**Background**

Road and waterway authorities mow thousands of kilometres of embankment. Much of it is too steep for a ride-on machine, and crews with hand-held brush cutters slip and are hit by stones. A joint purchasing body therefore seeks by tender a remote-control tracked lawn mower, which its crews steer from safe ground. It expects to take 300 a year, at a middle price. District workshops will repair them with ordinary tools.

**Goals**

- Cut a swath of 800 mm, with the cutting height set by remote control from 110 mm or less to 180 mm or more.
- Mow steadily up a 30° slope at 2.5 km/h, and climb 45° for short stretches.
- Stand on 45° in any direction without tipping, at every cutting height.
- Travel at 5 km/h on the level and turn on the spot.
- Mow for two hours at full load before refuelling or recharging.
- Obey its operator at 100 m in open sight.

**Constraints**

- At most 1.6 m long, 1.5 m wide and 0.8 m high, for the crews' trailers and for passing under low branches.
- At most 350 kg, ready to work.
- Propulsion power of 2 kW in all. On-board electrics run at 24 V, to suit the depots' chargers.
- Cutter tips no faster than 96 m/s, the usual safety limit.
- A stop button on the machine, and loss of the radio signal, must each stop travel, hold the machine on a 45° slope and shut down the cutter's power.
- The front must take a push of 2 kN from a tree or post.
- Work outdoors in rain, mud and grass dust.

## Design

## What the slope asks

I size for the mass limit, 350 kg, with a tenth of the load on the ground as rolling resistance. The sprocket's pitch radius is 103 mm.

- 30°: 3,434 N × (0.50 + 0.087) ÷ 2 × 0.103 m = 104 N·m a side, continuous.
- 45°: 3,434 N × (0.707 + 0.071) ÷ 2 × 0.103 m = 138 N·m a side, briefly.
- Holding on 45°: 125 N·m a side, without help from rolling resistance.

## Where the cutter goes and what powers it

| Choice | Taken | Rejected, and why |
|---|---|---|
| Cutter | between the tracks: 1,168 mm wide | ahead of them: 1,420 + 800 = 2,220 mm long |
| Energy | petrol engine and alternator | battery: 7 kW × 2 h at 0.15 kWh/kg is 93 kg. With a cutter motor of about 15 kg it replaces 65 kg of engine, alternator, full tank and starter batteries, and 330 kg becomes about 373: over the limit, and a recharge takes hours where refuelling takes minutes |
| Track drive | two electric motors | hydrostatic: hoses and oil over watercourses, and a parking brake is still needed |
| Cutter drive | directly on a vertical crankshaft | belt to a separate spindle: more parts and wear, and a clutch-brake is needed either way |

The width follows from the cut: 400 mm of radius, 10 mm to the deck's side, 4 mm of sheet, 12 mm to the nearest axle bolt, then the track. The price is a strip 180 mm wide outside the cut on each side, most of which the track flattens. Passes must overlap.

## Frame and tracks

Two 45 × 45 × 3 rails carry the deck's lift, the tank and the electrical box. Four posts lean out 20° to folded track beams. At 3 g a rear post takes about 3.25 kN, 136 mm inside the track's centreline: 442 N·m ÷ 6,620 mm³ = 67 MPa just under the rail, against 235.

Wet grass may let the tracks slip before 45°, so the front tube carries an eye for a winch rope: a 10 mm plate, welded to the tube's top and front. Its hole lies 33 mm above the bumper's top, which keeps the rope off the bumper. On 45° the rope holds 3,434 N × 0.707 = 2.4 kN. Three times that, for jerks, bends the tube with 7.3 kN × 705 mm ÷ 4 ÷ 6,620 mm³ = 194 MPa, against 235.

Each catalogue track, 150 × 72 × 42, runs on four rigid road rollers. Springs would add pivots and height for a machine that mows at walking pace, and nobody rides it. The idler's fork slides in a square tube and an M16 bolt pushes it, with 50 mm to slide back when a track is changed.

## Climbing on 2 kW

Each side has a 1,000 W, 24 V motor and a 36:1 gearbox.

| At the sprocket | Needed | Available |
|---|---|---|
| 30°, continuous | 104 N·m | 105 N·m up to 3 km/h |
| 45°, short | 138 N·m | 160 N·m |
| Parking on 45° | 125 N·m | 8 × 36 = 288 N·m |
| Level travel | 5 km/h | 5,600 ÷ 36 × 0.648 m = 100.8 m/min = 6 km/h |

A 3 kN track pull acts 71.5 mm outside the outer shaft bearing, and the bearings are 85 mm apart. The outer 6006 therefore takes 5.5 kN, against 8.3 kN static. At the 25 mm shaft's shoulder the bending stress is 3 kN × 50 mm ÷ 1,534 mm³ = 98 MPa.

Mowing up 30° at 2.5 km/h draws 1.4 kW ÷ 0.8 ÷ 28 V = 62 A. The alternator is rated at 70 A, and the batteries cover the peaks. At about 60% efficiency it then takes 2.9 kW of the engine's 7 kW, which leaves 4 kW for the cutter.

## A cutter that forgives stones

A rigid blade would send each blow into the crankshaft. Two swinging blades fold back instead. At 2,250 rpm the tips run at 236 rad/s × 0.4 m = 94 m/s, so the engine is governed to that speed. Each blade pulls with 0.33 kg × 0.32 m × 236² = 6 kN. A hardened bush, whose pilot sits in the bar, takes this pull, so the bolt isn't sheared.

The engine stands on an 8 mm doubler between two bearer tubes. Steel skirts reach 7 mm below the cut, with rubber curtains under them.

## Lifting 90 kg level

The deck, engine and cutter, about 90 kg by estimate, are guided by two 25 mm rods. Each side has an actuator, a tie bar and two bell cranks. One actuator with a cross shaft would be cheaper, but a shaft in line with the rear pivots, at 441 mm, would meet the alternator hood, which rises to 482 mm. Two actuators with position feedback keep the deck level instead.

The top is the worst place. The springs give only 96 N there, and the actuator moves 0.52 mm per millimetre of lift: (883 − 96) ÷ 2 ÷ 0.52 = 760 N, of 2,500 N rated.

## Fuel on a side slope

The tank holds 9 L, and its floor falls 20° from both ends to a central outlet. On a 45° side slope about 1.7 L still lies below the outlet's level.

## Making 300 a year

This volume suits laser, press brake, saw and lathe. Only the roller pans, 20 a machine and 6,000 a year, earn a press tool.

| Pieces | Material | Process and what it asks |
|---|---|---|
| Rails, posts, cross tubes | S235 | sawn; crush tubes under bolts |
| Track beams, box, deck | S235 | laser, folded; room for the punch |
| Bumper | S355 | sawn mitres, welded |
| Fork halves, cranks, cutter bar | S355 | laser; forks folded; bush seats in cranks and bar reamed |
| Sprockets | 450 HB wear steel | laser, left flat |
| Roller pans | DC01 | pressed, welded to hubs |
| Hubs, sprocket bosses | S355 | turned; bearing seats and bores finished after welding |
| Axles, guide rods | C45 | turned, ground |
| Blades | 42CrMo4 | laser, joggled, hardened, ground |
| Tank | DC01 | folded, welded, leak-tested |
| Curtains | EPDM | cut from sheet |

The engine, alternator, geared motors, actuators, tracks, bearings, batteries, motor controllers and radio receiver are bought. The relay board is our own.

## Stopping and wiring

The stop button has two contacts. One opens the supply of the relay coils. The other opens the feed of contactor, fuel valve and controller enable. The enable matters downhill, where the motors feed their own controllers and could keep the brakes released. On loss of radio the receiver's fail-safe must make the relay board drop the same relays; the board's program for this isn't shown yet.

Leads leave the box through split grommets. Those to the deck, which travels 100 mm, hang in free loops. Clips on the deck hold most of them and the fuel hose. The aerial stands outside, on the rear wall, because the steel box would shield it.

## Building and servicing

1. Weld the frame in a jig and coat it.
2. Fit electrics, geared motors, sprockets and wheels.
3. Bolt on tank and guides.
4. Raise the finished deck from below, then fit springs, cranks and actuators.
5. Lever on the tracks and tension them.
6. Add the bumper, plug in the leads and shut the lid.

Blades change from below with one bolt and locknut each. A spanner sets the track. Wheels, motors and lift come off with spanners, hex keys and pliers; only pressed-in bearings and bushes need a workshop press.

## Check against the brief

| Target | Verdict |
|---|---|
| 800 mm cut | met: 2 × 400 mm from crankshaft to blade tip |
| Height 110 to 180 mm | met: 100 to 200 |
| 30° at 2.5 km/h | drive not shown at 350 kg: 104 of 105 N·m rests on the assumed rolling resistance, to be measured in tall grass. If that is higher, a 40:1 gearbox would give 117 N·m and still 5.4 km/h; cutting with the 4 kW that remain is to be tested |
| 45° climb | drive met, short duty only; grip to be tested |
| No tipping at 45° | to be tested; estimated 50° rearward, 61° forward, 63° sideways with the deck up, all to be worked out again for the higher engine |
| 5 km/h, turning on the spot | met: 6 km/h, tracks driven separately; turning takes, even at a friction coefficient of 1, (3,434 N × 0.87 m ÷ 4 ÷ 1.01 m + 172 N) × 0.103 m = 94 N·m a side, of 160 |
| Two hours | to be tested; at 3.3 L/h, 2.7 h, or 2.2 h on a 45° side slope |
| 100 m control | to be tested |
| Size | met: 1,449 × 1,168 mm, 688 high with the deck up |
| 350 kg | not shown yet: about 330 kg by estimate with a full tank, but without the clutch-brake; to be weighed with it |
| 2 kW, 24 V | met: 2 × 1,000 W, two 12 V batteries in series |
| 96 m/s | 94 at the governed 2,250 rpm, but only about 40 rpm in hand: not shown until the governor's speed off load and its overshoot are tested; if they pass 2,290 rpm, it must be set lower |
| Stop and hold | brake torque suffices by calculation, 288 N·m against 125; the relay board's program for radio loss is to be proved, and grip at 45° and every stop to be tested on a ramp |
| 2 kN front push | the cross bar holds by calculation: 171 MPa with the push at its end, 231 with the push at the bumper's tip, against 355; stay plates and their bolts to be tested |
| Rain, mud and dust | to be tested |
| Middle price | not costed |

Weak spots that must be cured before release (the model still has the present engine, at its present height and with its present crankshaft, and lacks the clutch-brake):

- The cutter has no clutch or brake: it turns whenever the engine runs, and coasts down after a stop. The need to stop it on command is missed. It needs a clutch-brake, within the 20 kg left, that stops it by remote control and at every stop; to make room for this above the cutter bar, the engine must stand higher and have a longer crankshaft. The clutch-brake's size, the bearings of a blade hub that can stand while the crankshaft turns, and the engine's new height are still to be worked out.
- 45° on wet grass may exceed the tracks' grip. A ramp of wet grass must show the angle at which they slip. Above it, a winch rope from the top must hold the machine by the eye on its front tube, and the machine mows only up and down, nose uphill. Whether the buyer agrees to this is still to be asked.
- The engine may run short of oil at 45°. Unless its supplier confirms lubrication there, another engine must be chosen.

Weak spot that stays open:

- The undercarriage is rigid, so rough ground reaches the frame. The 3 g is assumed: the shocks must be measured and the post welds' fatigue worked out from them.

design.py (build123d, millimetres) builds the pieces and their assembly, and ends with product, the parts list, where each made piece names the folder of its shop programs. Its other words: bodies: what moves as one, the first standing still; joins: how the copies of a body hold; joints: a tree, each at 0 in the pose drawn; stops: copies that meet at the end of a range; loops: pins that close a linkage; couples: gears, screws, belts and cables; followers: pushed along until they touch; rolls: how it runs on the floor; springs: their two ends; cables: drawn only; order: each copy with the way it comes from, and how far; show: about six seconds of the product at work; along: threaded on before the wire is fixed; yearly: how many are made in a year; spec: the ratings, loads, sizes and flows of such a product; drives: what moves each axis; tools: tool points with their payload. Part 1 of 4:

FILE: design.py
"""Radio-controlled tracked slope mower, 800 mm cut. x forward, y left, z up; the origin lies on the floor amid the road rollers."""

from functools import cache
from math import acos, asin, atan2, cos, degrees, dist, hypot, pi, radians, sin, sqrt, tan

from build123d import *


# ---------------------------------------------------------------- sizes
CLEAR = {3: 3.4, 4: 4.5, 5: 5.5, 6: 6.6, 8: 9, 10: 11, 12: 13, 16: 17}  # clearance holes by thread
PITCH = {3: 0.5, 4: 0.7, 5: 0.8, 6: 1, 8: 1.25, 10: 1.5, 12: 1.75, 16: 2}
THICK_WASHERS = {12: (13, 30, 6), 16: (17, 40, 6)}  # DIN 7349: bore, diameter, thickness
CLINCH = {5: (6.4, 8.7, 2), 6: (8.7, 11, 4)}  # self-clinching nuts: hole, diameter, height
LEAD_IN = 0.5

# Upper frame
TUBE, TUBE_WALL, TUBE_R = 45, 3, 4
RAIL_Y, RAIL_Z = 352.5, 441
RAIL_OUT, RAIL_IN = RAIL_Y + TUBE / 2, RAIL_Y - TUBE / 2
RAIL_TOP, RAIL_UNDER = RAIL_Z + TUBE / 2, RAIL_Z - TUBE / 2
RAIL_REAR, RAIL_FRONT, CORNER, CORNER_MITRE = -385, 462, 102, 22.5
FRONT_X, FRONT_HALF = RAIL_FRONT + CORNER, RAIL_Y - CORNER
CROSS_X = RAIL_REAR + TUBE / 2
CRUSH_D, CRUSH_WALL = {8: 12, 10: 16}, {8: 1.5, 10: 2.5}  # sleeves for bolts through the tubes, by thread
CRUSH_PLAY, CRUSH_L = 0.5, TUBE - TUBE_WALL
RACK_HOLES_X = (385, 434)  # for the optional rack
ROPE_EYE_T, ROPE_EYE_D, ROPE_EYE_RISE = 10, 14, 24  # for the shackle of a winch rope
POSTS_X, POST_LEAN, POST_TOP, POST_LIP, NOTCH_R = (-360, 379), 20, 460, 3, 7
UPRIGHT_T, UPRIGHT_FOOT, UPRIGHT_R = 8, (-334, -262), 15
PAD_T, PAD_Y, PAD_L = 8, (416, 478), 74  # each post stands whole on a plate
GUSSET_REAR, GUSSET_FRONT, GUSSET_KNEE_Y = -432, (-352, -315), 455  # the rear plate, which runs on to the side plate
DIAPHRAGM_T, DIAPHRAGM_H, DIAPHRAGM_PLAY = 5, 38, 0.3  # across the beam, under each post

# Tracks and wheels
TRACK_Y, CARCASS, LUG_H = 505, 12, 18
TRACK_W, TRACK_PITCH, LINKS = 150, 72, 42  # the catalogue track 150 x 72 x 42
CORD = 4  # from the track's inner face to its pitch line
LUG_TOP = [(-15, 14), (22, 14), (21, 34), (-1, 68), (-18, 68), (-23, 59), (-7, 38), (-16, 31)]
LUG_BASE = [(-23, 9), (31, 9), (30, 37), (8, 74.5), (-27, 74.5), (-32, 58), (-17, 39), (-24, 34)]
LUG_PHASE, SIPES, SHOULDER_GROOVES = 30, (24, 35, 46, 57), (-14, -5)
HORN_H, HORN_IN, HORN_OUT, WINDOW = 24, 14, 25, (44, 16)
ROLLER_D, IDLER_D, ROLLER_PITCH = 140, 150, 290
AXLE_Z = LUG_H + CARCASS + ROLLER_D / 2
ROLLERS_X = [(k - 1.5) * ROLLER_PITCH for k in range(4)]
CARRIER, IDLER, SPROCKET = (7, 286), (598, 250), (-588, 219)
PAN_T, PAN_H, PAN_R, PAN_CROWN, PAN_SEAT_D, PAN_GAP = 3, 22, 6, 6, 76, 56
TYRE_T, TYRE_W = 5, 2 * HORN_IN - 2  # the idler's hoop bears on both sides of the track's windows
BEARING_BORE, BEARING_D, BEARING_W, BEARING_GRIP = 20, 47, 14, 0.02  # 6204-2RS
HUB_D, HUB_COLLAR_D, HUB_BORE, HUB_SEAT, HUB_END_GAP = 56, 59, 41, 15, 6
CLIP_GROOVE_D, CLIP_GROOVE_W, CLIP_PLAY = 19, 1.3, 0.3  # DIN 471 for a 20 shaft
AXLE_D, AXLE_THREAD, AXLE_TAP_DEPTH = BEARING_BORE - 0.01, 10, 24  # h6: the inner rings stand still on it
AXLE_PLAY, AXLE_LEAD_IN, AXLE_FLATS = 0.6, 1, (17, 4.5)  # it goes in between coated cheeks, which its bolts then draw in; flats across and long
SPACER_D, SPACER_WALL = 25, 2
BEAM_W, BEAM_T, BEAM_R, BEAM_TOP, BEAM_HALF = 140, 4, 5, 198, 435
SKIRT_HALF, SKIRT_Z, SCALLOP_R, SCALLOP_Z = 482, 70, 250, 94
ROLLER_SPAN, FORK_SPAN = BEAM_W - 2 * BEAM_T, 74
CARRIER_T, CARRIER_BASE, CARRIER_TOP_R, CARRIER_BOLTS = 5, 114, 27, (84, 30)
FORK_T, FORK_BACK, FORK_LOW, FORK_HIGH, FORK_NOSE_R = 6, 485, 200, 274, 22
HOUSING, HOUSING_WALL, HOUSING_R, HOUSING_REAR = 50, 4, 6, 225
SLIDER, SLIDER_WALL, SLIDER_R, SLIDER_REAR, SLIDER_CAP_T = 40, 3, 5, 282, 6
SLIDER_Z, TENSION_PLATE_T, TENSION_THREAD, TENSION_BOLT_L = BEAM_TOP + HOUSING / 2, 20, 16, 100
TENSION_TRAVEL = FORK_BACK - BEAM_HALF

# Track drive
TEETH, SPROCKET_T, TOOTH_H, TOOTH_ROOT, TOOTH_TIP, TOOTH_PHASE = 9, 12, 24, 40, 16, 10
ROOT_R = TEETH * TRACK_PITCH / (2 * pi) - CORD
TIP_R = ROOT_R + TOOTH_H
SPROCKET_PCD, SPROCKET_BOLT_PHASE, SPIGOT_D = 110, 52, 60
FLANGE_D, FLANGE_T, BOSS_D, BOSS_L, BOSS_Y = 140, 10, 50, 56, 455
SHAFT_D, KEY_W, KEY_H, KEY_L, KEYWAY_TO = 25, 8, 7, 40, 15.8  # DIN 6885 key on a 25 shaft
FINAL_STAGE, FIRST_STAGE = (150, 25), (90, 15)  # pitch diameters of wheel and pinion, 36:1 in all
LAYSHAFT_OFFSET, MOTOR_OFFSET = sum(FINAL_STAGE) / 2, sum(FINAL_STAGE + FIRST_STAGE) / 2
MOTOR_D, BRAKE_D, GEARBOX_W, GEARBOX_R, NECK_D = 146, 130, 88, 84, 70
GEARBOX_BOLTS = [(45, 45), (-45, 45), (-45, -45), (45, -45), (MOTOR_OFFSET, 40), (MOTOR_OFFSET, -40)]
TIE_T, TIE_H, TIE_DEPTH, TIE_BOLTS, TIE_PAD = 3, 70, 25, (304, 346), GEARBOX_R + 10

# Electrical box
BOX_REAR, BOX_FRONT, BOX_FLOOR, BOX_EAVE, BOX_RIDGE_X, BOX_TOP = -613, RAIL_REAR, 330, 492, -488, 576
BOX_T, SIDE_T, LID_T, LID_LIP, LID_GAP = 3, 5, 2, 30, 1
BOX_HALF = RAIL_OUT - SIDE_T
LID_REAR, LID_FRONT = BOX_REAR - LID_T, BOX_FRONT + LID_T
LID_SLOPE = degrees(atan2(BOX_TOP - BOX_EAVE, BOX_RIDGE_X - LID_REAR))
LID_SCREW_Y, LID_SCREW_DROP = 305, 21
LEDGE_T, LEDGE_W, SEAL_W, SEAL_T, SEAL_GAP = 3, 18, 10, 4, 2.8  # under each end of the lid: a gutter, and sponge squeezed 30%
FAN, FAN_SIZE, FAN_HOLES, FAN_DEPTH, GRILLE_SLOTS, GRILLE_EYE = (-461, 437), 80, 71.5, 25, 18, 4
FILTER_T = 3
STOP_AT, MAIN_SWITCH_AT, PANEL_THREAD, PANEL_PLAY = (80, -285), (118, -100), 22, 0.3  # up the slope, and y
FLOOR_Z = BOX_FLOOR + BOX_T
BATTERY, BATTERY_X, BATTERY_Y, POSTS = (77, 181, 167), -436, 95, (-26, 72, 8)  # 12 V 20 Ah
TRAY_T, TRAY_W, TRAY_L, TRAY_H = 2, 86, 189, 25
BATTERY_Z = FLOOR_Z + TRAY_T
BAR_X, BAR_W, BAR_T, BAR_BOLT_Y, BAR_ROD_L = BATTERY_X, 24, 2, 196, 200  # the bar clears the posts whichever way a battery stands
CONTROLLER, CONTROLLER_AT, CONTROLLER_HOLES = (90, 170, 52), (-555, 225), (60, 186)
CONTROLLER_PLUGS, PLUG_H = {"signal": -64, "plus": -32, "minus": 0, "motor": 32, "hall": 64}, 8  # along y
BOARD, BOARD_T, BOARD_X, BOARD_HOLES, FINE_SCREW_HOLE, STANDOFF_L = (110, 170), 2, -545, (100, 80), 3.2, 20
BOARD_PLUGS = {
    "stop": (-32, -70), "right controller": (-16, -70), "right fan": (-2, -70), "contactor": (14, -70), "throttle": (32, -70),
    "right actuator": (-36, -50), "left actuator": (-14, -50), "engine": (8, -50), "supply": (34, -50),
    "voltmeter": (-32, 72), "left controller": (-16, 72), "left fan": (0, 72), "receiver": (24, 72),
}
FLOOR_UNITS = {"Main fuse": (-440, -222, 26), "Fuse block": (-440, -259, 16), "Contactor": (-440, -300, 48), "Minus bar": (-440, 222, 18), "Receiver": (-440, 300, 16)}  # x, y, height
UNIT_HOLES, STUD_SPAN, STUD_ROWS, STUD_H = 66, 32, 14, 10
GROMMETS = {  # its hole in the sheet, which passes the plugs and lugs, and each cable's y, z and diameter
    "Twin grommet": (32, [(0, 5, 10), (0, -7, 5)]),
    "Triple grommet": (32, [(2, 5, 9), (-7, -2, 6), (3, -7, 5)]),
    "Motor grommet": (25, [(0, 0, 13)]),
    "Floor grommet": (20, [(0, 0, 6)]),
}
MOTOR_LEAD = (CONTROLLER_AT[1] + CONTROLLER_PLUGS["motor"], 397)  # y, z
FRONT_GROMMETS = [(-325, 508, "Twin grommet"), (-284, 492, "Triple grommet"), (320, 508, "Twin grommet"), *[(s * MOTOR_LEAD[0], MOTOR_LEAD[1], "Motor grommet") for s in (-1, 1)]]  # y, z
FLOOR_GROMMET, DRAINS = (-515, 105), ((-598, 352), (-400, 352))  # x, y
REAR_FITTINGS = {"Aerial": (250, 425, 10), "Voltmeter": (120, 425, 28), "Charging socket": (30, 425, 24)}  # y, z, thread

# Bumper
BUMPER, BUMPER_WALL, BUMPER_R, BUMPER_X, BUMPER_Z, BUMPER_HALF = 35, 2.5, 4, 714, 437, 450
BUMPER_TURN, KNEE_L, TIP_L = 22.5, 47, 58
STAY_Y, STAY_PLATE, STAY_PLATE_T, STAY_BOLTS = 169, (116, 50), 5, 84

# Fuel tank, 9 litres
TANK_REAR, TANK_DEPTH, TANK_HALF, TANK_TOP, TANK_T = -324, 70, 270, 620, 2
TANK_BOTTOM, SUMP_HALF, SUMP_SLOPE = 323, 30, 20  # the floor falls from both ends to the outlet, for side slopes
FILLER_Y, FILLER_D, FILLER_BORE, FILLER_H, FILLER_THREAD = 200, 46, 38, 34, (45, 2)
OUTLET_D, OUTLET_L, OUTLET_THREAD, OUTLET_SEAL = 22, 10, 10, (10.7, 16, 1.5)
TANK_FOOT_Y, TANK_FOOT_T, TANK_FOOT_W = 190, 5, 60

# Deck lift
PIVOTS_X, PIVOT_D, PIN_D, PIN_PLAY = (-163, 303), 16, 10, 0.3
CRANK_T, CRANK_Y, UPPER_ARM, LOWER_ARM = 8, RAIL_OUT + 6, (-21, 92), (-55, -104)
BUSH_D, BUSH_FLANGE_T, BUSH_GRIP = 20, 2, 0.04
TIE_BAR, TIE_BAR_WALL, TIE_BAR_R, TIE_BAR_END, TIE_SPARE_HOLE = (20, 30), 2, 3, 13, 48
ACTUATOR_Y, ACTUATOR_Z, ACTUATOR_REAR, ACTUATOR_EYE, ROD_D = 366.5, 600, -282, 38, 22
TIE_Z, TIE_LUG_T = RAIL_Z + UPPER_ARM[1], 5
LINK_T, LINK_W, LUG_RISE = 6, 28, 18
GUIDE_Y, GUIDE_BOLTS, GUIDE_T, GUIDE_W, GUIDE_LOW, GUIDE_HIGH = 284, (70, 23), 4, 106, 367, 477
SLEEVE_D, SLEEVE_BORE, SLEEVE_PROUD, SLEEVE_DROP, GUIDE_BUSH_L = 36, 28, 4, 50, 30
GUIDE_ROD_D, GUIDE_ROD_PLAY, ROD_SHOULDER_Z, ROD_THREAD, ROD_THREAD_L = 25, 0.06, 582, 16, 26
FOOT_D, FOOT_H, FOOT_FLOOR, FOOT_THREAD = 48, 30, 8, 12
FOOT_HOLE = 16  # the rod is set to its guide in this hole, 2 each way
SPRING_D, SPRING_WIRE, SPRING_COILS, SPRING_FREE = 35, 3.5, 15, 196
SLEEVE_Z, SPRING_SEAT_Z = GUIDE_LOW - SLEEVE_DROP, GUIDE_HIGH + SLEEVE_PROUD
LIFT_DOWN, LIFT_UP = 20, 80  # cutting height 100 to 200, drawn at 120

# Deck and cutter
DECK_X, DECK_Z, DECK_T, DECK_R, DECK_HALF, DECK_LENGTH, DECK_DEPTH = 97, 197, 4, 5, 414, 904, 92
DECK_FLATS = {1: 205, -1: 285}  # straight sides ahead of and behind the crankshaft
DECK_UNDER = DECK_Z - DECK_T
SKIRT_T, SKIRT_H, SKIRT_INSET = 3, 80, 5  # it reaches 7 below the cut
SKIRT_END_Y, SKIRT_NOTCH = DECK_HALF - DECK_T - 0.3, DECK_R + 1  # its ends lap inside the deck's sides, under their bends, and are welded shut
NUT_SAG = 0.03  # a flat nut stands off the curved skirt
CURTAIN_T, CURTAIN_H, CURTAIN_LAP, CURTAIN_END_Y, CURTAIN_SCREWS, STRIP_T, STRIP_H = 4, 56, 30, 402, 5, 2, 22
DOUBLER, DOUBLER_T, ENGINE_PCD, CRANK_HOLE = (248, 224), 8, 254, 70  # the 10 inch bolt circle of vertical-shaft engines
BEARER, BEARER_WALL, BEARER_R, BEARER_HALF, BEARER_MITRE = 40, 3, 5, 382, 45  # two tubes carry the engine across to the deck's sides
ENGINE_Z = DECK_Z + DOUBLER_T
CRANK_D, CRANK_KEY, CRANK_KEYWAY_TO, CRANK_SHOULDER_Z = 25.4, 6.35, 15.6, 189  # 1 inch crankshaft, 1/4 inch key
CRANK_END, CRANK_THREAD = -80, (11.11, 1.27)  # below the engine's face; 7/16-20 UNF
ALTERNATOR_DX, ALTERNATOR_EARS, ALTERNATOR_EAR_T, ALTERNATOR_HOLE, ALTERNATOR_SWING = -243, 85, 18, 86, 10
BELT_Z, PULLEY_D, SMALL_PULLEY_D, PULLEY_W, PULLEY_HUB_D, PULLEY_L = 174, 144, 67, 18, 50, 24
GROOVE_TOP, GROOVE_DEPTH, GROOVE_ANGLE, BELT_H = 9.7, 11, 38, 8  # SPZ
CUT, BLADE_Z, BLADE_T, BLADE_W, BLADE_PIVOT, BLADE_BEVEL = 800, 120, 5, 60, 270, 30
BLADE_JOGGLE, JOGGLE_X, JOGGLE_R, EDGE_L = 6, (26, 56), 10, 68  # the edge runs below the pivot
BLADE_BUSH_D, BLADE_BUSH_BORE, BLADE_BUSH_FLANGE, BLADE_PLAY = 24, 10.2, (34, 4), 0.5
PILOT_D, PILOT_PLAY, PILOT_L = 16, 0.1, 7  # the bush's pilot in the bar takes the blade's pull, 6 kN
BLADE_BOLT_HEAD, BLADE_BOLT_SUNK = 22.4, 0.5  # ISO 10642 M10, class 10.9
BLADE_ROOT_Z = BLADE_Z + BLADE_JOGGLE
BAR_Z, CUTTER_BAR_T, CUTTER_BAR_W, BLADE_HUB_D, BLADE_SPIGOT_D = BLADE_ROOT_Z + BLADE_T + BLADE_PLAY, 8, 90, 56, 46
CUTTER_WASHER_D, CUTTER_WASHER_BORE, CUTTER_WASHER_T = 42, 12, 8
BLADE_HUB_Z = ENGINE_Z + CRANK_END - 2  # the hub stands past the shaft, so that the bolt clamps it
GUARD_T, GUARD_HALF, GUARD_DEPTH, GUARD_X, GUARD_SCREWS = 2, 108, 34, (-308, 132), ((-270, 110), 124)
HOOD_T, HOOD_X, HOOD_HALF, HOOD_H, HOOD_SCREWS = 2.5, (-228, -72), 136, 205, ((-205, -90), 152)
CLIP_T, CLIP_W, CLIP_REACH = 1, 12, 9
CLIPS = [(-241, -200, 180, 10), (-241, 200, 180, 10), (-140, 205, 90, 10), (-150, -286, 270, 16)]  # x, y, the way of its foot, bore
THROTTLE_AT, THROTTLE_T, THROTTLE_HOLES = (-162, -226, 290), 3, 56


# ---------------------------------------------------------------- sketch helpers
def polar(radius, angle):
    return radius * cos(radians(angle)), radius * sin(radians(angle))


def outline(*corners):
    """A face through corners (x, y) or (x, y, radius)."""
    runs = []
    for before, here, after in zip(corners[-1:] + corners, corners, corners[1:] + corners[:1]):
        corner, radius = Vector(here[:2]), here[2] if len(here) > 2 else 0
        back, on = (Vector(before[:2]) - corner).normalized(), (Vector(after[:2]) - corner).normalized()
        half = radians(back.get_angle(on)) / 2
        reach = radius / tan(half)
        runs.append([corner + back * reach, corner + (back + on).normalized() * (radius / sin(half) - radius), corner + on * reach] if radius else [corner])
    with BuildSketch() as sketch:
        with BuildLine():
            for run, following in zip(runs, runs[1:] + runs[:1]):
                if len(run) == 3:
                    ThreePointArc(*run)
                if (following[0] - run[-1]).length > 1e-6:
                    Line(run[-1], following[0])
        make_face()
    face = sketch.sketch.face()
    return face if face.normal_at().Z > 0 else -face


def folded(points, t, r):
    """The section of sheet t thick that lies to the left of a line through points, bent with the inside radius r."""
    points = [Vector(p) for p in points]
    ways = [(b - a).normalized() for a, b in zip(points, points[1:])]
    right, left = [], []
    for point, a, b in zip(points, ways[:1] + ways, ways + ways[-1:]):
        other = point + Vector(-a.Y - b.Y, a.X + b.X) * (t / (1 + a.dot(b)))
        radii = (0, 0) if a is b else (r + t, r) if a.cross(b).Z > 0 else (r, r + t)
        right.append((point.X, point.Y, radii[0]))
        left.append((other.X, other.Y, radii[1]))
    return outline(*right, *left[::-1])


def tangent_angle(a, b):
    """Where a band that runs counter-clockwise leaves the circle a = (x, y, r) for the circle b, in degrees."""
    return degrees(atan2(b[1] - a[1], b[0] - a[0]) - acos((a[2] - b[2]) / dist(a[:2], b[:2])))


def wraps(circles):
    """Each circle under a band, with the angles at which the band meets and leaves it."""
    leaves = [tangent_angle(a, b) for a, b in zip(circles, circles[1:] + circles[:1])]
    return [(c, start, start + (end - start) % 360) for c, start, end in zip(circles, leaves[-1:] + leaves, leaves)]


def band(circles, grow=0):
    """The face inside a taut band round circles (x, y, r), listed counter-clockwise."""
    arcs = [[Vector(x, y) + Vector(polar(r + grow, a)) for a in (start, (start + end) / 2, end)] for (x, y, r), start, end in wraps(circles)]
    with BuildSketch() as sketch:
        with BuildLine():
            for arc, following in zip(arcs, arcs[1:] + arcs[:1]):
                ThreePointArc(*arc)
                Line(arc[2], following[0])
        make_face()
    face = sketch.sketch.face()
    return face if face.normal_at().Z > 0 else -face


def turned(*corners):
    """Half the section of a round piece about Z, through corners (diameter, z) or (diameter, z, radius)."""
    return Plane.XZ * outline(*[(c[0] / 2, *c[1:]) for c in corners])


def tube_section(w, h, wall, r):
    with BuildSketch(Plane.YZ) as sketch:
        RectangleRounded(w, h, r)
        RectangleRounded(w - 2 * wall, h - 2 * wall, max(r - wall, 0.5), mode=Mode.SUBTRACT)
    return sketch.sketch


def sawn_tube(w, h, wall, r, length, start=0, end=0):
    """Square tube along X from 0 to length; a mitre lengthens its +Y side at the end and shortens it at the start."""
    with BuildPart() as tube:
        extrude(Pos(-w, 0, 0) * tube_section(w, h, wall, r), length + 2 * w, dir=(1, 0, 0))
        split(bisect_by=Plane((0, 0, 0), z_dir=(*polar(1, -start), 0)))
        split(bisect_by=Plane((length, 0, 0), z_dir=(*polar(1, -end), 0)), keep=Keep.BOTTOM)
    return tube.part


def ring(d, bore, length):
    with BuildPart() as part:
        Cylinder(d / 2, length, align=ON_FLOOR)
        Hole(bore / 2)
    return part.part


def keyed_bore(d, key, to):
    with BuildSketch() as sketch:
        Circle(d / 2)
        Rectangle(to, key, align=(Align.MIN, Align.CENTER))
    return sketch.sketch


ON_FLOOR = (Align.CENTER, Align.CENTER, Align.MIN)
HANGING = (Align.CENTER, Align.CENTER, Align.MAX)


# ---------------------------------------------------------------- frame
@cache
def make_rail():
    with BuildPart() as rail:
        add(sawn_tube(TUBE, TUBE, TUBE_WALL, TUBE_R, RAIL_FRONT - RAIL_REAR, end=CORNER_MITRE))
        with BuildSketch(Plane.XZ):
            with Locations(*[(x - RAIL_REAR, 0) for x in PIVOTS_X]):
                Circle((PIVOT_D + 0.25) / 2)
            with Locations((DECK_X - RAIL_REAR, 0)), GridLocations(*GUIDE_BOLTS, 2, 2):
                Circle(CLEAR[8] / 2)
        extrude(amount=TUBE, both=True, mode=Mode.SUBTRACT)
        with BuildSketch(Plane.XZ):
            with Locations((DECK_X - RAIL_REAR, 0)), GridLocations(*GUIDE_BOLTS, 2, 2):
                Circle((CRUSH_D[8] + CRUSH_PLAY) / 2)
        extrude(amount=TUBE, mode=Mode.SUBTRACT)
        with Locations(*[(x - RAIL_REAR, 0) for x in RACK_HOLES_X]):
            Hole(CLEAR[8] / 2)
    return rail.part


@cache
def make_corner_tube():
    return sawn_tube(TUBE, TUBE, TUBE_WALL, TUBE_R, CORNER * sqrt(2), -CORNER_MITRE, CORNER_MITRE)


STAY_BOLTS_Y = [side * STAY_Y + k * STAY_BOLTS / 2 for side in (-1, 1) for k in (-1, 1)]


@cache
def make_front_tube():
    with BuildPart() as tube:
        add(sawn_tube(TUBE, TUBE, TUBE_WALL, TUBE_R, 2 * FRONT_HALF, -CORNER_MITRE, CORNER_MITRE))
        for d, depth in ((CLEAR[10], TUBE), (CRUSH_D[10] + CRUSH_PLAY, -TUBE)):
            with BuildSketch(Plane.XZ):
                with Locations(*[(FRONT_HALF + y, 0) for y in STAY_BOLTS_Y]):
                    Circle(d / 2)
            extrude(amount=depth, mode=Mode.SUBTRACT)
    return tube.part


@cache
def make_rope_eye():
    """Its foot lies on the front tube's top, and its leg on the tube's front."""
    with BuildPart() as eye:
        extrude(outline((-38, -ROPE_EYE_RISE), (0, -ROPE_EYE_RISE, TUBE_R - 1), (0, -60), (18, -60, 6), (18, 18, 14), (-18, 18, 14), (-38, 12 - ROPE_EYE_RISE)), ROPE_EYE_T / 2, both=True)
        Hole(ROPE_EYE_D / 2)
    return eye.part


@cache
def make_cross_tube():
    with BuildPart() as tube:
        add(sawn_tube(TUBE, TUBE, TUBE_WALL, TUBE_R, 2 * RAIL_IN))
        with Locations((RAIL_IN - TANK_FOOT_Y, 0), (RAIL_IN + TANK_FOOT_Y, 0)):
            Hole(CLEAR[8] / 2)
            Cylinder((CRUSH_D[8] + CRUSH_PLAY) / 2, TUBE, align=ON_FLOOR, mode=Mode.SUBTRACT)
    return tube.part


@cache
def make_crush_tube_m8():
    return ring(CRUSH_D[8], CRUSH_D[8] - 2 * CRUSH_WALL[8], CRUSH_L)


@cache
def make_crush_tube_m10():
    return ring(CRUSH_D[10], CRUSH_D[10] - 2 * CRUSH_WALL[10], CRUSH_L)


PAD_TOP = BEAM_TOP + PAD_T
POST_L = (POST_TOP - PAD_TOP) / cos(radians(POST_LEAN))
POST_FOOT_Y = RAIL_OUT + POST_LIP + (POST_TOP - PAD_TOP) * tan(radians(POST_LEAN)) - TUBE / 2 / cos(radians(POST_LEAN))
NOTCH = Rot(0, 0, POST_LEAN) * Pos(RAIL_UNDER - PAD_TOP, RAIL_OUT - POST_FOOT_Y)  # the rail's corner: x up, y outward


@cache
def make_post():
    with BuildPart() as post:
        add(sawn_tube(TUBE, TUBE, TUBE_WALL, TUBE_R, POST_L, -POST_LEAN, -POST_LEAN))
        with BuildSketch():
            with Locations(NOTCH):
                with Locations((TUBE_R, 0), (0, -NOTCH_R)):
                    Rectangle(2 * TUBE, 2 * TUBE, align=(Align.MIN, Align.MAX))
                with Locations((TUBE_R, -NOTCH_R)):
                    Circle(NOTCH_R)  # relief for the rail's corner
        extrude(amount=TUBE, both=True, mode=Mode.SUBTRACT)
    return post.part


@cache
def make_track_beam():
    half, depth = BEAM_W / 2, BEAM_TOP - SKIRT_Z
    with BuildSketch(Plane.XZ) as skirt:
        add(outline((BEAM_HALF, 1), (-BEAM_HALF, 1), (-BEAM_HALF, -14), (-SKIRT_HALF, -depth, 20), (SKIRT_HALF, -depth, 20), (BEAM_HALF, -14)))
        with Locations((0, SCALLOP_Z - BEAM_TOP - SCALLOP_R)), GridLocations(ROLLER_PITCH, 0, 3, 1):
            Circle(SCALLOP_R, mode=Mode.SUBTRACT)
        fillet([v for v in skirt.vertices() if v.Y < 1 - depth and abs(v.X) < ROLLERS_X[-1]], 40)
        with Locations(*[(x, AXLE_Z - BEAM_TOP) for x in ROLLERS_X]):
            Circle(CLEAR[10] / 2, mode=Mode.SUBTRACT)
    with BuildPart() as beam:
        extrude(Plane.YZ * folded([(half, -depth), (half, 0), (-half, 0), (-half, -depth)], BEAM_T, BEAM_R), SKIRT_HALF, both=True)
        extrude(skirt.sketch, BEAM_W, both=True, mode=Mode.INTERSECT)
        with Locations((CARRIER[0], 0)), GridLocations(*CARRIER_BOLTS, 2, 2):
            Hole(CLEAR[10] / 2)
    return beam.part


@cache
def make_upright():
    rear, front, foot = UPRIGHT_FOOT[0] - ACTUATOR_REAR, UPRIGHT_FOOT[1] - ACTUATOR_REAR, RAIL_TOP - ACTUATOR_Z
    with BuildPart() as upright:
        extrude(outline((rear, foot), (front, foot), (UPRIGHT_R - 1, UPRIGHT_R, 12), (-UPRIGHT_R - 5, UPRIGHT_R, 12)), UPRIGHT_T / 2, both=True)
        Hole((PIN_D + PIN_PLAY) / 2)
    return upright.part


@cache
def make_gusset():
    """As it lies on the right side."""
    (inner, outer), out = GUSSET_FRONT, -PAD_Y[1]
    with BuildPart() as gusset:
        extrude(outline((GUSSET_REAR, -RAIL_OUT), (GUSSET_REAR, out, 6), (outer, out, 6), (outer, -GUSSET_KNEE_Y, 20), (inner, -RAIL_OUT, 6)), PAD_T / 2, both=True)
    return gusset.part


@cache
def make_post_pad():
    with BuildPart() as pad:
        with BuildSketch():
            RectangleRounded(PAD_L, PAD_Y[1] - PAD_Y[0], 6)
        extrude(amount=PAD_T)
    return pad.part


@cache
def make_diaphragm():
    """Its upper edge lies on y = 0; the cut corners clear the beam's bends and let water through."""
    half, corner = ROLLER_SPAN / 2 - DIAPHRAGM_PLAY, BEAM_R + 3
    side = [(half, -DIAPHRAGM_H), (half, -corner), (half - corner, 0)]
    with BuildPart() as diaphragm:
        extrude(outline(*side, *[(-x, y) for x, y in side[::-1]]), DIAPHRAGM_T / 2, both=True)
    return diaphragm.part


@cache
def make_tension_housing():
    return sawn_tube(HOUSING, HOUSING, HOUSING_WALL, HOUSING_R, BEAM_HALF - HOUSING_REAR)


@cache
def make_tension_plate():
    with BuildPart() as plate:
        with BuildSketch():
            RectangleRounded(HOUSING, HOUSING, HOUSING_R)
            Circle(TENSION_THREAD / 2, mode=Mode.SUBTRACT)
        extrude(amount=TENSION_PLATE_T)
    return plate.part


# ---------------------------------------------------------------- electrical box
@cache
def make_side_plate():
    x, z = SPROCKET
    with BuildPart() as plate:
        with BuildSketch():
            add(outline((BOX_FRONT, BOX_TOP, 2), (BOX_RIDGE_X, BOX_TOP, 4), (LID_REAR, BOX_EAVE, 4), (LID_REAR, BOX_FLOOR - 4, 5), (x - 100, z + 55, 50), (x - 100, z - 60, 60), (x - 30, z - 128, 60), (x + 60, z - 128, 60), (BOX_FRONT, z - 45, 10)))
            with Locations(SPROCKET):
                Circle((NECK_D + 0.4) / 2, mode=Mode.SUBTRACT)
                with Locations(*GEARBOX_BOLTS):
                    Circle(CLEAR[10] / 2, mode=Mode.SUBTRACT)
            with Locations(FAN):
                with GridLocations(FAN_HOLES, FAN_HOLES, 2, 2):
                    Circle(CLEAR[5] / 2, mode=Mode.SUBTRACT)
                with PolarLocations(0, GRILLE_SLOTS):
                    add(band([(20, 0, 1.6), (35, 0, 3.4)]), mode=Mode.SUBTRACT)
                Circle(GRILLE_EYE / 2, mode=Mode.SUBTRACT)
        extrude(amount=SIDE_T / 2, both=True)
    return plate.part


def both_sides(x, y):
    return [(x, -y), (x, y)]


def grid(at, size):
    return [(at[0] + i * size[0] / 2, at[1] + k * size[1] / 2) for i in (-1, 1) for k in (-1, 1)]


CONTROLLER_SCREWS = [p for at in both_sides(*CONTROLLER_AT) for p in grid(at, CONTROLLER_HOLES)]
UNIT_SCREWS = [(x + k * UNIT_HOLES / 2, y) for x, y, _ in FLOOR_UNITS.values() for k in (-1, 1)]
STANDOFFS = [(BOARD_X + i * BOARD_HOLES[0] / 2, k * BOARD_HOLES[1]) for i in (-1, 1) for k in (-1, 0, 1)]
LID_SCREWS = [(x, y, z - LID_SCREW_DROP) for x, z in ((LID_REAR, BOX_EAVE), (LID_FRONT, BOX_TOP)) for y in (-LID_SCREW_Y, LID_SCREW_Y)]


@cache
def make_box_body():
    walls = [(BOX_REAR, BOX_EAVE - 6), (BOX_REAR, BOX_FLOOR), (BOX_FRONT, BOX_FLOOR), (BOX_FRONT, BOX_TOP - 6)]
    with BuildPart() as box:
        extrude(Plane.XZ * folded(walls, BOX_T, BOX_T), BOX_HALF, both=True)
        with BuildSketch(Plane.XY.offset(BOX_FLOOR)):
            for places, d in ((CONTROLLER_SCREWS + UNIT_SCREWS, CLINCH[5][0]), ([p for at in ((BAR_X, BAR_BOLT_Y), *DRAINS) for p in both_sides(*at)], CLEAR[6]), (STANDOFFS, 4.2), (both_sides(*FLOOR_GROMMET), GROMMETS["Floor grommet"][0])):
                with Locations(*places):
                    Circle(d / 2)
        extrude(amount=BOX_T, mode=Mode.SUBTRACT)
        with BuildSketch(Plane.YZ.offset(BOX_FRONT)):
            for y, z, grommet in FRONT_GROMMETS:
                with Locations((y, z)):
                    Circle(GROMMETS[grommet][0] / 2)
            with Locations(*[p[1:] for p in LID_SCREWS[2:]]):
                Circle(CLINCH[6][0] / 2)
        extrude(amount=-BOX_T, mode=Mode.SUBTRACT)
        with BuildSketch(Plane.YZ.offset(BOX_REAR)):
            for y, z, d in [*[(y, z, d + PANEL_PLAY) for y, z, d in REAR_FITTINGS.values()], *[(*p[1:], CLINCH[6][0]) for p in LID_SCREWS[:2]]]:
                with Locations((y, z)):
                    Circle(d / 2)
        extrude(amount=BOX_T, mode=Mode.SUBTRACT)
    return box.part


PANEL = Plane((LID_REAR, 0, BOX_EAVE), x_dir=(cos(radians(LID_SLOPE)), 0, sin(radians(LID_SLOPE))), z_dir=(-sin(radians(LID_SLOPE)), 0, cos(radians(LID_SLOPE))))


@cache
def make_lid():
    crown = [(LID_FRONT, BOX_TOP - LID_LIP), (LID_FRONT, BOX_TOP), (BOX_RIDGE_X, BOX_TOP), (LID_REAR, BOX_EAVE), (LID_REAR, BOX_EAVE - LID_LIP)]
    with BuildPart() as lid:
        extrude(Plane.XZ * folded(crown, LID_T, LID_T), BOX_HALF - LID_GAP, both=True)
        with BuildSketch(PANEL):
            with Locations(STOP_AT, MAIN_SWITCH_AT):
                Circle((PANEL_THREAD + PANEL_PLAY) / 2)
        extrude(amount=-LID_T, mode=Mode.SUBTRACT)
        with Locations(*[Pos(p) * Rot(0, 90, 0) for p in LID_SCREWS]):
            Cylinder(CLEAR[6] / 2, 4 * LID_T, mode=Mode.SUBTRACT)
    return lid.part


def under_lid(depth):
    """The line that runs depth below the lid's outer face, from the box's front wall to its rear one."""
    slope, rear = radians(LID_SLOPE), BOX_REAR + BOX_T - 1
    ridge = BOX_RIDGE_X + depth * tan(slope / 2)
    return [(BOX_FRONT - BOX_T, BOX_TOP - depth), (ridge, BOX_TOP - depth), (rear, BOX_TOP - depth - (ridge - rear) * tan(slope))]


@cache
def make_lid_ledge():
    """Water that passes the lid's end runs down it, outside the seal, and out over the rear wall."""
    with BuildPart() as ledge:
        extrude(Plane.XZ * folded(under_lid(LID_T + SEAL_GAP), LEDGE_T, LEDGE_T), LEDGE_W / 2, both=True)
    return ledge.part


@cache
def make_lid_seal():
    with BuildPart() as seal:
        extrude(Plane.XZ * folded(under_lid(LID_T + SEAL_GAP)[::-1], SEAL_T, 2 * LEDGE_T), SEAL_W / 2, both=True)
    return seal.part


@cache
def make_battery_tray():
    with BuildPart() as tray:
        for plane, width, length in ((Plane.XZ, TRAY_W, TRAY_L), (Plane.YZ, TRAY_L, TRAY_W)):
            extrude(plane * folded([(-width / 2, TRAY_H), (-width / 2, 0), (width / 2, 0), (width / 2, TRAY_H)], TRAY_T, TRAY_T), length / 2 - 3 * TRAY_T, both=True)
    return tray.part


@cache
def make_battery_bar():
    with BuildPart() as bar:
        extrude(Plane.XZ * folded([(-BAR_W / 2, 14), (-BAR_W / 2, 0), (BAR_W / 2, 0), (BAR_W / 2, 14)], BAR_T, BAR_T), BAR_BOLT_Y + 12, both=True)
        with Locations(*both_sides(0, BAR_BOLT_Y)):
            Hole(CLEAR[6] / 2)
    return bar.part


@cache
def make_relay_board():
    with BuildPart() as board:
        with BuildSketch():
            Rectangle(*BOARD)
            with GridLocations(*BOARD_HOLES, 2, 3):
                Circle(FINE_SCREW_HOLE / 2, mode=Mode.SUBTRACT)
        extrude(amount=BOARD_T)
    return board.part


# ---------------------------------------------------------------- bumper
STAY_L = BUMPER_X - BUMPER / 2 - (FRONT_X + TUBE / 2 + STAY_PLATE_T)


def bumper_tube(length, start=0, end=0):
    return sawn_tube(BUMPER, BUMPER, BUMPER_WALL, BUMPER_R, length, start, end)


@cache
def make_bumper_bar():
    return bumper_tube(2 * BUMPER_HALF, -BUMPER_TURN / 2, BUMPER_TURN / 2)


@cache
def make_bumper_knee():
    return bumper_tube(KNEE_L, -BUMPER_TURN / 2, BUMPER_TURN / 2)


@cache
def make_bumper_tip():
    return bumper_tube(TIP_L, -BUMPER_TURN / 2)


@cache
def make_bumper_stay():
    return bumper_tube(STAY_L)


@cache
def make_stay_plate():
    with BuildPart() as plate:
        with BuildSketch():
            RectangleRounded(*STAY_PLATE, 6)
            with Locations((0, RAIL_Z - BUMPER_Z)), GridLocations(STAY_BOLTS, 0, 2, 1):
                Circle(CLEAR[10] / 2, mode=Mode.SUBTRACT)
            Circle(4, mode=Mode.SUBTRACT)  # vents the stay
        extrude(amount=STAY_PLATE_T)
    return plate.part


# ---------------------------------------------------------------- wheels
PAN_LINE = [(HUB_D / 2 + 0.1, PAN_CROWN), (PAN_SEAT_D / 2, PAN_CROWN), (ROLLER_D / 2 - 15, 0), (ROLLER_D / 2, 0), (ROLLER_D / 2, PAN_H)]  # its outer face, from the hub to the rim, as (radius, z)
LONE_PAN = TYRE_W / 2 - PAN_H  # from the track's middle to the back of the carrier's and the idler's pan
COLLARS = {ROLLER_SPAN: (-PAN_GAP / 2 - PAN_CROWN, PAN_GAP / 2 + PAN_CROWN), FORK_SPAN: (HUB_END_GAP - FORK_SPAN / 2, LONE_PAN + PAN_CROWN)}  # each pan is welded against a shoulder


@cache
def make_roller_pan():
    with BuildPart() as pan:
        revolve(Plane.XZ * folded(PAN_LINE, PAN_T, PAN_R), Axis.Z)
    return pan.part


@cache
def make_idler_tyre():
    return ring(IDLER_D, IDLER_D - 2 * TYRE_T, TYRE_W)


def bearing_face(span):
    """From the middle of a wheel between cheeks span apart to the shoulder of each bearing."""
    return span / 2 - HUB_END_GAP - HUB_SEAT


def hub(span):
    half, (low, high) = span / 2 - HUB_END_GAP, COLLARS[span]
    with BuildPart() as part:
        Cylinder(HUB_D / 2, 2 * half)
        with Locations((0, 0, low)):
            Cylinder(HUB_COLLAR_D / 2, high - low, align=ON_FLOOR)
        Hole(HUB_BORE / 2)
        with Locations((0, 0, half - HUB_SEAT / 2), (0, 0, HUB_SEAT / 2 - half)):
            Cylinder((BEARING_D - BEARING_GRIP) / 2, HUB_SEAT, mode=Mode.SUBTRACT)
        ends = part.faces().sort_by(Axis.Z)
        chamfer(ends[0].edges() + ends[-1].edges(), LEAD_IN)
    return part.part


def clip_groove(span):
    return bearing_face(span) + BEARING_W + CLIP_PLAY


def axle(span):
    half, (across, flat) = (span - AXLE_PLAY) / 2, AXLE_FLATS
    with BuildPart() as part:
        Cylinder(AXLE_D / 2, 2 * half)
        chamfer(part.edges().filter_by(GeomType.CIRCLE), AXLE_LEAD_IN)
        with Locations((0, 0, half)), GridLocations(across + AXLE_D, 0, 2, 1):
            Box(AXLE_D, AXLE_D, flat, align=HANGING, mode=Mode.SUBTRACT)
        for end in (Plane.XY, -Plane.XY):
            with BuildSketch(end.offset(clip_groove(span))):
                Circle(BEARING_BORE)
                Circle(CLIP_GROOVE_D / 2, mode=Mode.SUBTRACT)
            extrude(amount=CLIP_GROOVE_W, mode=Mode.SUBTRACT)
            with Locations(end.offset(half)):
                Cylinder(AXLE_THREAD / 2, AXLE_TAP_DEPTH, align=HANGING, mode=Mode.SUBTRACT)
                Cylinder((AXLE_THREAD - PITCH[AXLE_THREAD]) / 2, AXLE_TAP_DEPTH + 5, align=HANGING, mode=Mode.SUBTRACT)
    return part.part


@cache
def make_roller_hub():
    return hub(ROLLER_SPAN)


@cache
def make_idler_hub():
    return hub(FORK_SPAN)


@cache
def make_roller_axle():
    return axle(ROLLER_SPAN)


@cache
def make_idler_axle():
    return axle(FORK_SPAN)


@cache
def make_roller_spacer():
    return ring(SPACER_D, SPACER_D - 2 * SPACER_WALL, 2 * bearing_face(ROLLER_SPAN))


@cache
def make_idler_spacer():
    return ring(SPACER_D, SPACER_D - 2 * SPACER_WALL, 2 * bearing_face(FORK_SPAN))


@cache
def make_carrier_bracket():
    """One cheek with its foot: the brake can't fold so deep a U"""
    half, rise, base = FORK_SPAN / 2 + CARRIER_T, CARRIER[1] - BEAM_TOP, CARRIER_BASE / 2
    with BuildSketch(Plane.XZ) as cheek:
        add(outline((-base, -1), (base, -1), (base, 12), (17, rise + CARRIER_TOP_R, 22), (-17, rise + CARRIER_TOP_R, 22), (-base, 12)))
        with Locations((0, rise)):
            Circle(CLEAR[10] / 2, mode=Mode.SUBTRACT)
    with BuildPart() as bracket:
        extrude(Plane.YZ * folded([(0.5, 0), (half, 0), (half, 2 * rise)], CARRIER_T, CARRIER_T), base, both=True)
        extrude(cheek.sketch, 2 * half, both=True, mode=Mode.INTERSECT)
        with Locations((0, CARRIER_BOLTS[1] / 2)), GridLocations(CARRIER_BOLTS[0], 0, 2, 1):
            Hole(CLEAR[10] / 2)
    return bracket.part


def fork_half(side):
    """The fork is butt-welded from two halves: the brake can't fold so deep a U"""
    half, back, low, high = FORK_SPAN / 2 + FORK_T, FORK_BACK - IDLER[0], FORK_LOW - IDLER[1], FORK_HIGH - IDLER[1]
    with BuildSketch(Plane.XZ) as cheek:
        add(outline((back - 1, low), (back + 35, low, 40), (FORK_NOSE_R, 4 - FORK_NOSE_R, 20), (FORK_NOSE_R, high, 20), (back - 1, high)))
        Circle(CLEAR[10] / 2, mode=Mode.SUBTRACT)
    with BuildPart() as fork:
        extrude(folded([(30, half), (back, half), (back, 0)], FORK_T, 1.5 * FORK_T), -low, both=True)
        extrude(cheek.sketch, 2 * half, both=True, mode=Mode.INTERSECT)
        if side < 0:
            mirror(about=Plane.XZ, mode=Mode.REPLACE)
    return fork.part


@cache
def make_left_fork_half():
    return fork_half(1)


@cache
def make_right_fork_half():
    return fork_half(-1)


@cache
def make_slider():
    return sawn_tube(SLIDER, SLIDER, SLIDER_WALL, SLIDER_R, FORK_BACK - SLIDER_REAR)


@cache
def make_slider_cap():
    with BuildPart() as cap:
        with BuildSketch():
            RectangleRounded(SLIDER - 4, SLIDER - 4, 3)
            with Locations((0, -10)):
                Circle(3, mode=Mode.SUBTRACT)  # drain
        extrude(amount=SLIDER_CAP_T)
    return cap.part


# ---------------------------------------------------------------- track drive
@cache
def make_sprocket():
    foot = sqrt(ROOT_R**2 - (TOOTH_ROOT / 2) ** 2)
    with BuildPart() as sprocket:
        with BuildSketch() as plate:
            Circle(ROOT_R)
            with PolarLocations(0, TEETH):
                add(outline((foot - 10, -TOOTH_ROOT / 2), (foot, -TOOTH_ROOT / 2), (TIP_R, -TOOTH_TIP / 2, 6), (TIP_R, TOOTH_TIP / 2, 6), (foot, TOOTH_ROOT / 2), (foot - 10, TOOTH_ROOT / 2)))
            fillet([v for v in plate.vertices() if abs(hypot(v.X, v.Y) - ROOT_R) < 0.1], 6)
            Circle((SPIGOT_D + 0.3) / 2, mode=Mode.SUBTRACT)
            with PolarLocations(SPROCKET_PCD / 2, 4, SPROCKET_BOLT_PHASE - TOOTH_PHASE):
                Circle(CLEAR[12] / 2, mode=Mode.SUBTRACT)
        extrude(amount=SPROCKET_T / 2, both=True)
    return sprocket.part


BOSS_SHOULDER = TRACK_Y - SPROCKET_T / 2 - BOSS_Y


@cache
def make_hub_boss():
    with BuildPart() as boss:
        Cylinder(BOSS_D / 2, BOSS_SHOULDER, align=ON_FLOOR)
        with Locations((0, 0, BOSS_SHOULDER)):
            Cylinder(SPIGOT_D / 2, BOSS_L - BOSS_SHOULDER, align=ON_FLOOR)
        Hole(SHAFT_D / 2)
        ends = boss.faces().sort_by(Axis.Z)
        chamfer(ends[0].edges() + ends[-1].edges(), LEAD_IN)
        extrude(keyed_bore(SHAFT_D, KEY_W, KEYWAY_TO), BOSS_L, mode=Mode.SUBTRACT)
    return boss.part


@cache
def make_hub_flange():
    with BuildPart() as flange:
        with BuildSketch():
            Circle(FLANGE_D / 2)
            Circle((BOSS_D + 0.3) / 2, mode=Mode.SUBTRACT)
            with PolarLocations(SPROCKET_PCD / 2, 4):
                Circle(CLEAR[12] / 2, mode=Mode.SUBTRACT)
        extrude(amount=FLANGE_T / 2, both=True)
    return flange.part


@cache
def make_gearbox_tie():
    with BuildPart() as tie:
        extrude(Plane.XZ * folded([(-TIE_H / 2, TIE_DEPTH), (-TIE_H / 2, 0), (TIE_H / 2, 0), (TIE_H / 2, TIE_DEPTH)], TIE_T, TIE_T), TIE_BOLTS[1] + 20, both=True)
        with BuildSketch():
            with Locations(*[p for y in TIE_BOLTS for p in both_sides(0, y)]):
                SlotOverall(CLEAR[10] + 4, CLEAR[10], rotation=90)
        extrude(amount=TIE_T, mode=Mode.SUBTRACT)
    return tie.part


# ---------------------------------------------------------------- deck lift
LUG_PIN_Z = DECK_Z + LUG_RISE
LINK_RUN = (-LOWER_ARM[0], LUG_PIN_Z - RAIL_Z - LOWER_ARM[1])
LINK_L = hypot(*LINK_RUN)
TIE_REAR = PIVOTS_X[0] + UPPER_ARM[0]
PIVOT_SPAN = PIVOTS_X[1] - PIVOTS_X[0]


@cache
def make_bell_crank():
    (ux, uy), (lx, ly) = UPPER_ARM, LOWER_ARM
    with BuildPart() as crank:
        with BuildSketch():
            add(outline((32, 0, 55), (ux + 11, uy + 15, 12), (ux - 19, uy + 13, 12), (-25, 25, 150), (-28, -40, 90), (lx - 25, ly + 2, 15), (lx + 8, ly - 25, 15), (-2, -66, 150)))
            Circle(BUSH_D / 2, mode=Mode.SUBTRACT)
            with Locations(UPPER_ARM, LOWER_ARM):
                Circle((PIN_D + PIN_PLAY) / 2, mode=Mode.SUBTRACT)
        extrude(amount=CRANK_T / 2, both=True)
    return crank.part

@cache
def make_lift_link():
    with BuildPart() as link:
        with BuildSketch():
            with Locations((LINK_L / 2, 0)):
                SlotCenterToCenter(LINK_L, LINK_W)
                with GridLocations(LINK_L, 0, 2, 1):
                    Circle((PIN_D + PIN_PLAY) / 2, mode=Mode.SUBTRACT)
        extrude(amount=LINK_T / 2, both=True)
    return link.part


TIE_HOLES = (TIE_BAR_END, TIE_BAR_END + PIVOT_SPAN - TIE_SPARE_HOLE, TIE_BAR_END + PIVOT_SPAN)
TIE_BAR_L = PIVOT_SPAN + 2 * TIE_BAR_END


@cache
def make_tie_bar():
    with BuildPart() as bar:
        add(sawn_tube(*TIE_BAR, TIE_BAR_WALL, TIE_BAR_R, TIE_BAR_L))
        with BuildSketch(Plane.XZ):
            with Locations(*[(x, 0) for x in TIE_HOLES]):
                Circle((PIN_D + PIN_PLAY) / 2)
        extrude(amount=TIE_BAR[0], both=True, mode=Mode.SUBTRACT)
    return bar.part


@cache
def make_tie_lug():
    foot = TIE_Z + 2 - ACTUATOR_Z
    with BuildPart() as lug:
        extrude(outline((-17, foot, 2), (35, foot, 2), (12, 15, 10), (-15, 15, 10)), TIE_LUG_T / 2, both=True)
        Hole((PIN_D + PIN_PLAY) / 2)
    return lug.part


@cache
def make_guide_bracket():
    """Its web lies on y = 0; the rod stands at +y."""
    rod, low, high, half = RAIL_IN - GUIDE_Y, GUIDE_LOW - RAIL_Z, GUIDE_HIGH - RAIL_Z, GUIDE_W / 2
    tip = rod + 34
    with BuildPart() as bracket:
        extrude(Plane.YZ * folded([(tip, high), (0, high), (0, low), (tip, low)], GUIDE_T, GUIDE_T), half, both=True)
        with BuildSketch():
            add(outline((-half, -1), (half, -1), (half, 26), (24, tip, 8), (-24, tip, 8), (-half, 26)))
            with Locations((0, rod)):
                Circle((SLEEVE_D + 0.3) / 2, mode=Mode.SUBTRACT)
        extrude(amount=-2 * low, both=True, mode=Mode.INTERSECT)
        with BuildSketch(Plane.XZ):
            with GridLocations(*GUIDE_BOLTS, 2, 2):
                Circle(CLEAR[8] / 2)
        extrude(amount=-GUIDE_T, mode=Mode.SUBTRACT)
    return bracket.part


SLEEVE_L = SPRING_SEAT_Z - SLEEVE_Z


@cache
def make_guide_sleeve():
    with BuildPart() as sleeve:
        add(ring(SLEEVE_D, SLEEVE_BORE, SLEEVE_L))
        chamfer(sleeve.edges().filter_by(GeomType.CIRCLE), LEAD_IN)
    return sleeve.part


ROD_L, ROD_TAP_DEPTH = ROD_SHOULDER_Z - DECK_Z - FOOT_FLOOR, 28
ROD_RELIEF = (13.4, 4)


@cache
def make_guide_rod():
    d, (neck, relief), top = GUIDE_ROD_D - GUIDE_ROD_PLAY, ROD_RELIEF, ROD_L + ROD_THREAD_L
    with BuildPart() as rod:
        revolve(turned((0, 0), (d - 2, 0), (d, 1), (d, ROD_L - 1), (d - 2, ROD_L), (neck, ROD_L), (neck, ROD_L + relief), (ROD_THREAD, ROD_L + relief), (ROD_THREAD, top - 1.5), (ROD_THREAD - 3, top), (0, top)), Axis.Z)
        Cylinder(FOOT_THREAD / 2, ROD_TAP_DEPTH, align=ON_FLOOR, mode=Mode.SUBTRACT)
        Cylinder(10.2 / 2, ROD_TAP_DEPTH + 6, align=ON_FLOOR, mode=Mode.SUBTRACT)
    return rod.part


@cache
def make_rod_foot():
    with BuildPart() as foot:
        Cylinder(FOOT_D / 2, FOOT_H, align=ON_FLOOR)
        with Locations((0, 0, FOOT_FLOOR)):
            Cylinder(GUIDE_ROD_D / 2, FOOT_H, align=ON_FLOOR, mode=Mode.SUBTRACT)
        ends = foot.faces().sort_by(Axis.Z)
        chamfer(ends[0].edges() + ends[-1].edges(), LEAD_IN)
        Hole(CLEAR[FOOT_THREAD] / 2)
    return foot.part


SPRING_L = ROD_SHOULDER_Z - SPRING_SEAT_Z


@cache
def make_lift_spring():
    return ring(SPRING_D, SPRING_D - 2 * SPRING_WIRE, SPRING_L)


# ---------------------------------------------------------------- deck; its pieces are drawn about the crankshaft
DECK_TANGENT = DECK_HALF - DECK_T - DECK_R
ENGINE_BOLTS = [polar(ENGINE_PCD / 2, 45 + 90 * k) for k in range(4)]
GUARD_BOLTS = [p for x in GUARD_SCREWS[0] for p in both_sides(x, GUARD_SCREWS[1])]
HOOD_BOLTS = [p for x in HOOD_SCREWS[0] for p in both_sides(x - DECK_X, HOOD_SCREWS[1])]
CLIP_BOLTS = [tuple(Vector(x - DECK_X, y) + Vector(polar(bore / 2 + CLIP_REACH, way)))[:2] for x, y, way, bore in CLIPS]
THROTTLE_BOLTS = [(THROTTLE_AT[0] - DECK_X + k * THROTTLE_HOLES / 2, THROTTLE_AT[1] + 24) for k in (-1, 1)]


def deck_radius(end):
    """The radius of the deck's front (1) or rear (-1) edge."""
    rise = DECK_LENGTH / 2 - DECK_FLATS[end]
    return (rise**2 + DECK_TANGENT**2) / (2 * rise)


@cache
def make_deck():
    front, rear, nose = DECK_FLATS[1], -DECK_FLATS[-1], DECK_LENGTH / 2
    with BuildPart() as deck:
        extrude(Plane.YZ.offset(rear) * folded([(DECK_HALF, -DECK_DEPTH), (DECK_HALF, 0), (-DECK_HALF, 0), (-DECK_HALF, -DECK_DEPTH)], DECK_T, DECK_R), front - rear, dir=(1, 0, 0))
        with BuildSketch():
            with BuildLine():
                ThreePointArc((front, -DECK_TANGENT), (nose, 0), (front, DECK_TANGENT))
                Line((front, DECK_TANGENT), (rear, DECK_TANGENT))
                ThreePointArc((rear, DECK_TANGENT), (-nose, 0), (rear, -DECK_TANGENT))
                Line((rear, -DECK_TANGENT), (front, -DECK_TANGENT))
            make_face()
        extrude(amount=DECK_T, dir=(0, 0, -1))
        with BuildSketch():
            Circle(CRANK_HOLE / 2)
            for places, d in (([(ALTERNATOR_DX, 0)], ALTERNATOR_HOLE), (ENGINE_BOLTS, CLEAR[10]), (both_sides(0, GUIDE_Y), FOOT_HOLE), (GUARD_BOLTS + HOOD_BOLTS + THROTTLE_BOLTS + CLIP_BOLTS, CLINCH[6][0])):
                with Locations(*places):
                    Circle(d / 2)
            with Locations((ALTERNATOR_DX, ALTERNATOR_EARS)):
                Rectangle(CLEAR[10], CLEAR[10])  # the alternator's pivot
            with BuildLine(mode=Mode.PRIVATE):
                swing = CenterArc((ALTERNATOR_DX, ALTERNATOR_EARS), 2 * ALTERNATOR_EARS, -90 - ALTERNATOR_SWING, 2 * ALTERNATOR_SWING)
            SlotArc(swing, CLEAR[10])  # belt tension
        extrude(amount=-DECK_T, mode=Mode.SUBTRACT)
    return deck.part


@cache
def make_doubler():
    with BuildPart() as doubler:
        with BuildSketch():
            RectangleRounded(*DOUBLER, 6)
            Circle(CRANK_HOLE / 2, mode=Mode.SUBTRACT)
            with Locations(*ENGINE_BOLTS):
                Circle(CLEAR[10] / 2, mode=Mode.SUBTRACT)
        extrude(amount=DOUBLER_T)
    return doubler.part


@cache
def make_bearer():
    return sawn_tube(BEARER, BEARER, BEARER_WALL, BEARER_R, 2 * BEARER_HALF, -BEARER_MITRE, BEARER_MITRE)


def skirt_angle(end, y):
    return degrees(asin(y / (deck_radius(end) - SKIRT_INSET)))


def curtain_angles(end):
    return [(skirt_angle(end, CURTAIN_END_Y) - 3) * (2 * k / (CURTAIN_SCREWS - 1) - 1) for k in range(CURTAIN_SCREWS)]


CURTAIN_SCREW_Z = -SKIRT_H + CURTAIN_LAP / 2
ROLLED = {  # inner face from the skirt's outer one, thickness, and its rows as top edge under the deck, height, and where it ends in y
    "skirt": (-SKIRT_T, SKIRT_T, [(0, SKIRT_NOTCH, DECK_TANGENT), (-SKIRT_NOTCH, SKIRT_H - SKIRT_NOTCH, SKIRT_END_Y)]),
    "curtain": (0, CURTAIN_T, [(CURTAIN_LAP - SKIRT_H, CURTAIN_H, CURTAIN_END_Y)]),
    "strip": (CURTAIN_T, STRIP_T, [(CURTAIN_SCREW_Z + STRIP_H / 2, STRIP_H, CURTAIN_END_Y)]),
}


def rolled(kind, end):
    """A rolled band of the deck's front or rear edge, about its own axis, with its crown at +X."""
    inner, t, rows = ROLLED[kind]
    radius = deck_radius(end) - SKIRT_INSET + inner
    with BuildPart() as part:
        for top, height, end_y in rows:
            half = skirt_angle(end, end_y)
            with BuildSketch(Plane.XZ.rotated((0, 0, -half))):
                with Locations((radius, top)):
                    Rectangle(t, height, align=(Align.MIN, Align.MAX))
            revolve(axis=Axis.Z, revolution_arc=2 * half)
        with Locations(*[Rot(0, 0, a) * Pos(radius, 0, CURTAIN_SCREW_Z) * Rot(0, 90, 0) for a in curtain_angles(end)]):
            Cylinder(CLEAR[6] / 2, 4 * t, mode=Mode.SUBTRACT)
    return part.part


@cache
def make_front_skirt():
    return rolled("skirt", 1)


@cache
def make_rear_skirt():
    return rolled("skirt", -1)


@cache
def make_front_curtain():
    return rolled("curtain", 1)


@cache
def make_rear_curtain():
    return rolled("curtain", -1)


@cache
def make_front_strip():
    return rolled("strip", 1)


@cache
def make_rear_strip():
    return rolled("strip", -1)


@cache
def make_deck_lug():
    with BuildPart() as lug:
        extrude(outline((-17, -LUG_RISE), (17, -LUG_RISE), (17, 16, 14), (-17, 16, 14)), CRANK_T / 2, both=True)
        Hole((PIN_D + PIN_PLAY) / 2)
    return lug.part


@cache
def make_belt_guard():
    brim = GUARD_SCREWS[1] + 12
    hat = [(-brim, -GUARD_T), (-GUARD_HALF, -GUARD_T), (-GUARD_HALF, -GUARD_DEPTH), (GUARD_HALF, -GUARD_DEPTH), (GUARD_HALF, -GUARD_T), (brim, -GUARD_T)]
    (rear, front), relief = GUARD_X, 3 * GUARD_T
    ends = [(rear, -GUARD_T), (rear, -GUARD_DEPTH), (front, -GUARD_DEPTH), (front, -GUARD_T)]
    with BuildPart() as guard:
        extrude(Plane.YZ.offset(rear + relief) * folded(hat, GUARD_T, GUARD_T), front - rear - 2 * relief, dir=(1, 0, 0))
        extrude(Plane.XZ * folded(ends, GUARD_T, GUARD_T), GUARD_HALF - relief, both=True)
        Hole(BLADE_HUB_D / 2 + 6)
        with Locations(*GUARD_BOLTS):
            Hole(CLEAR[6] / 2)
    return guard.part
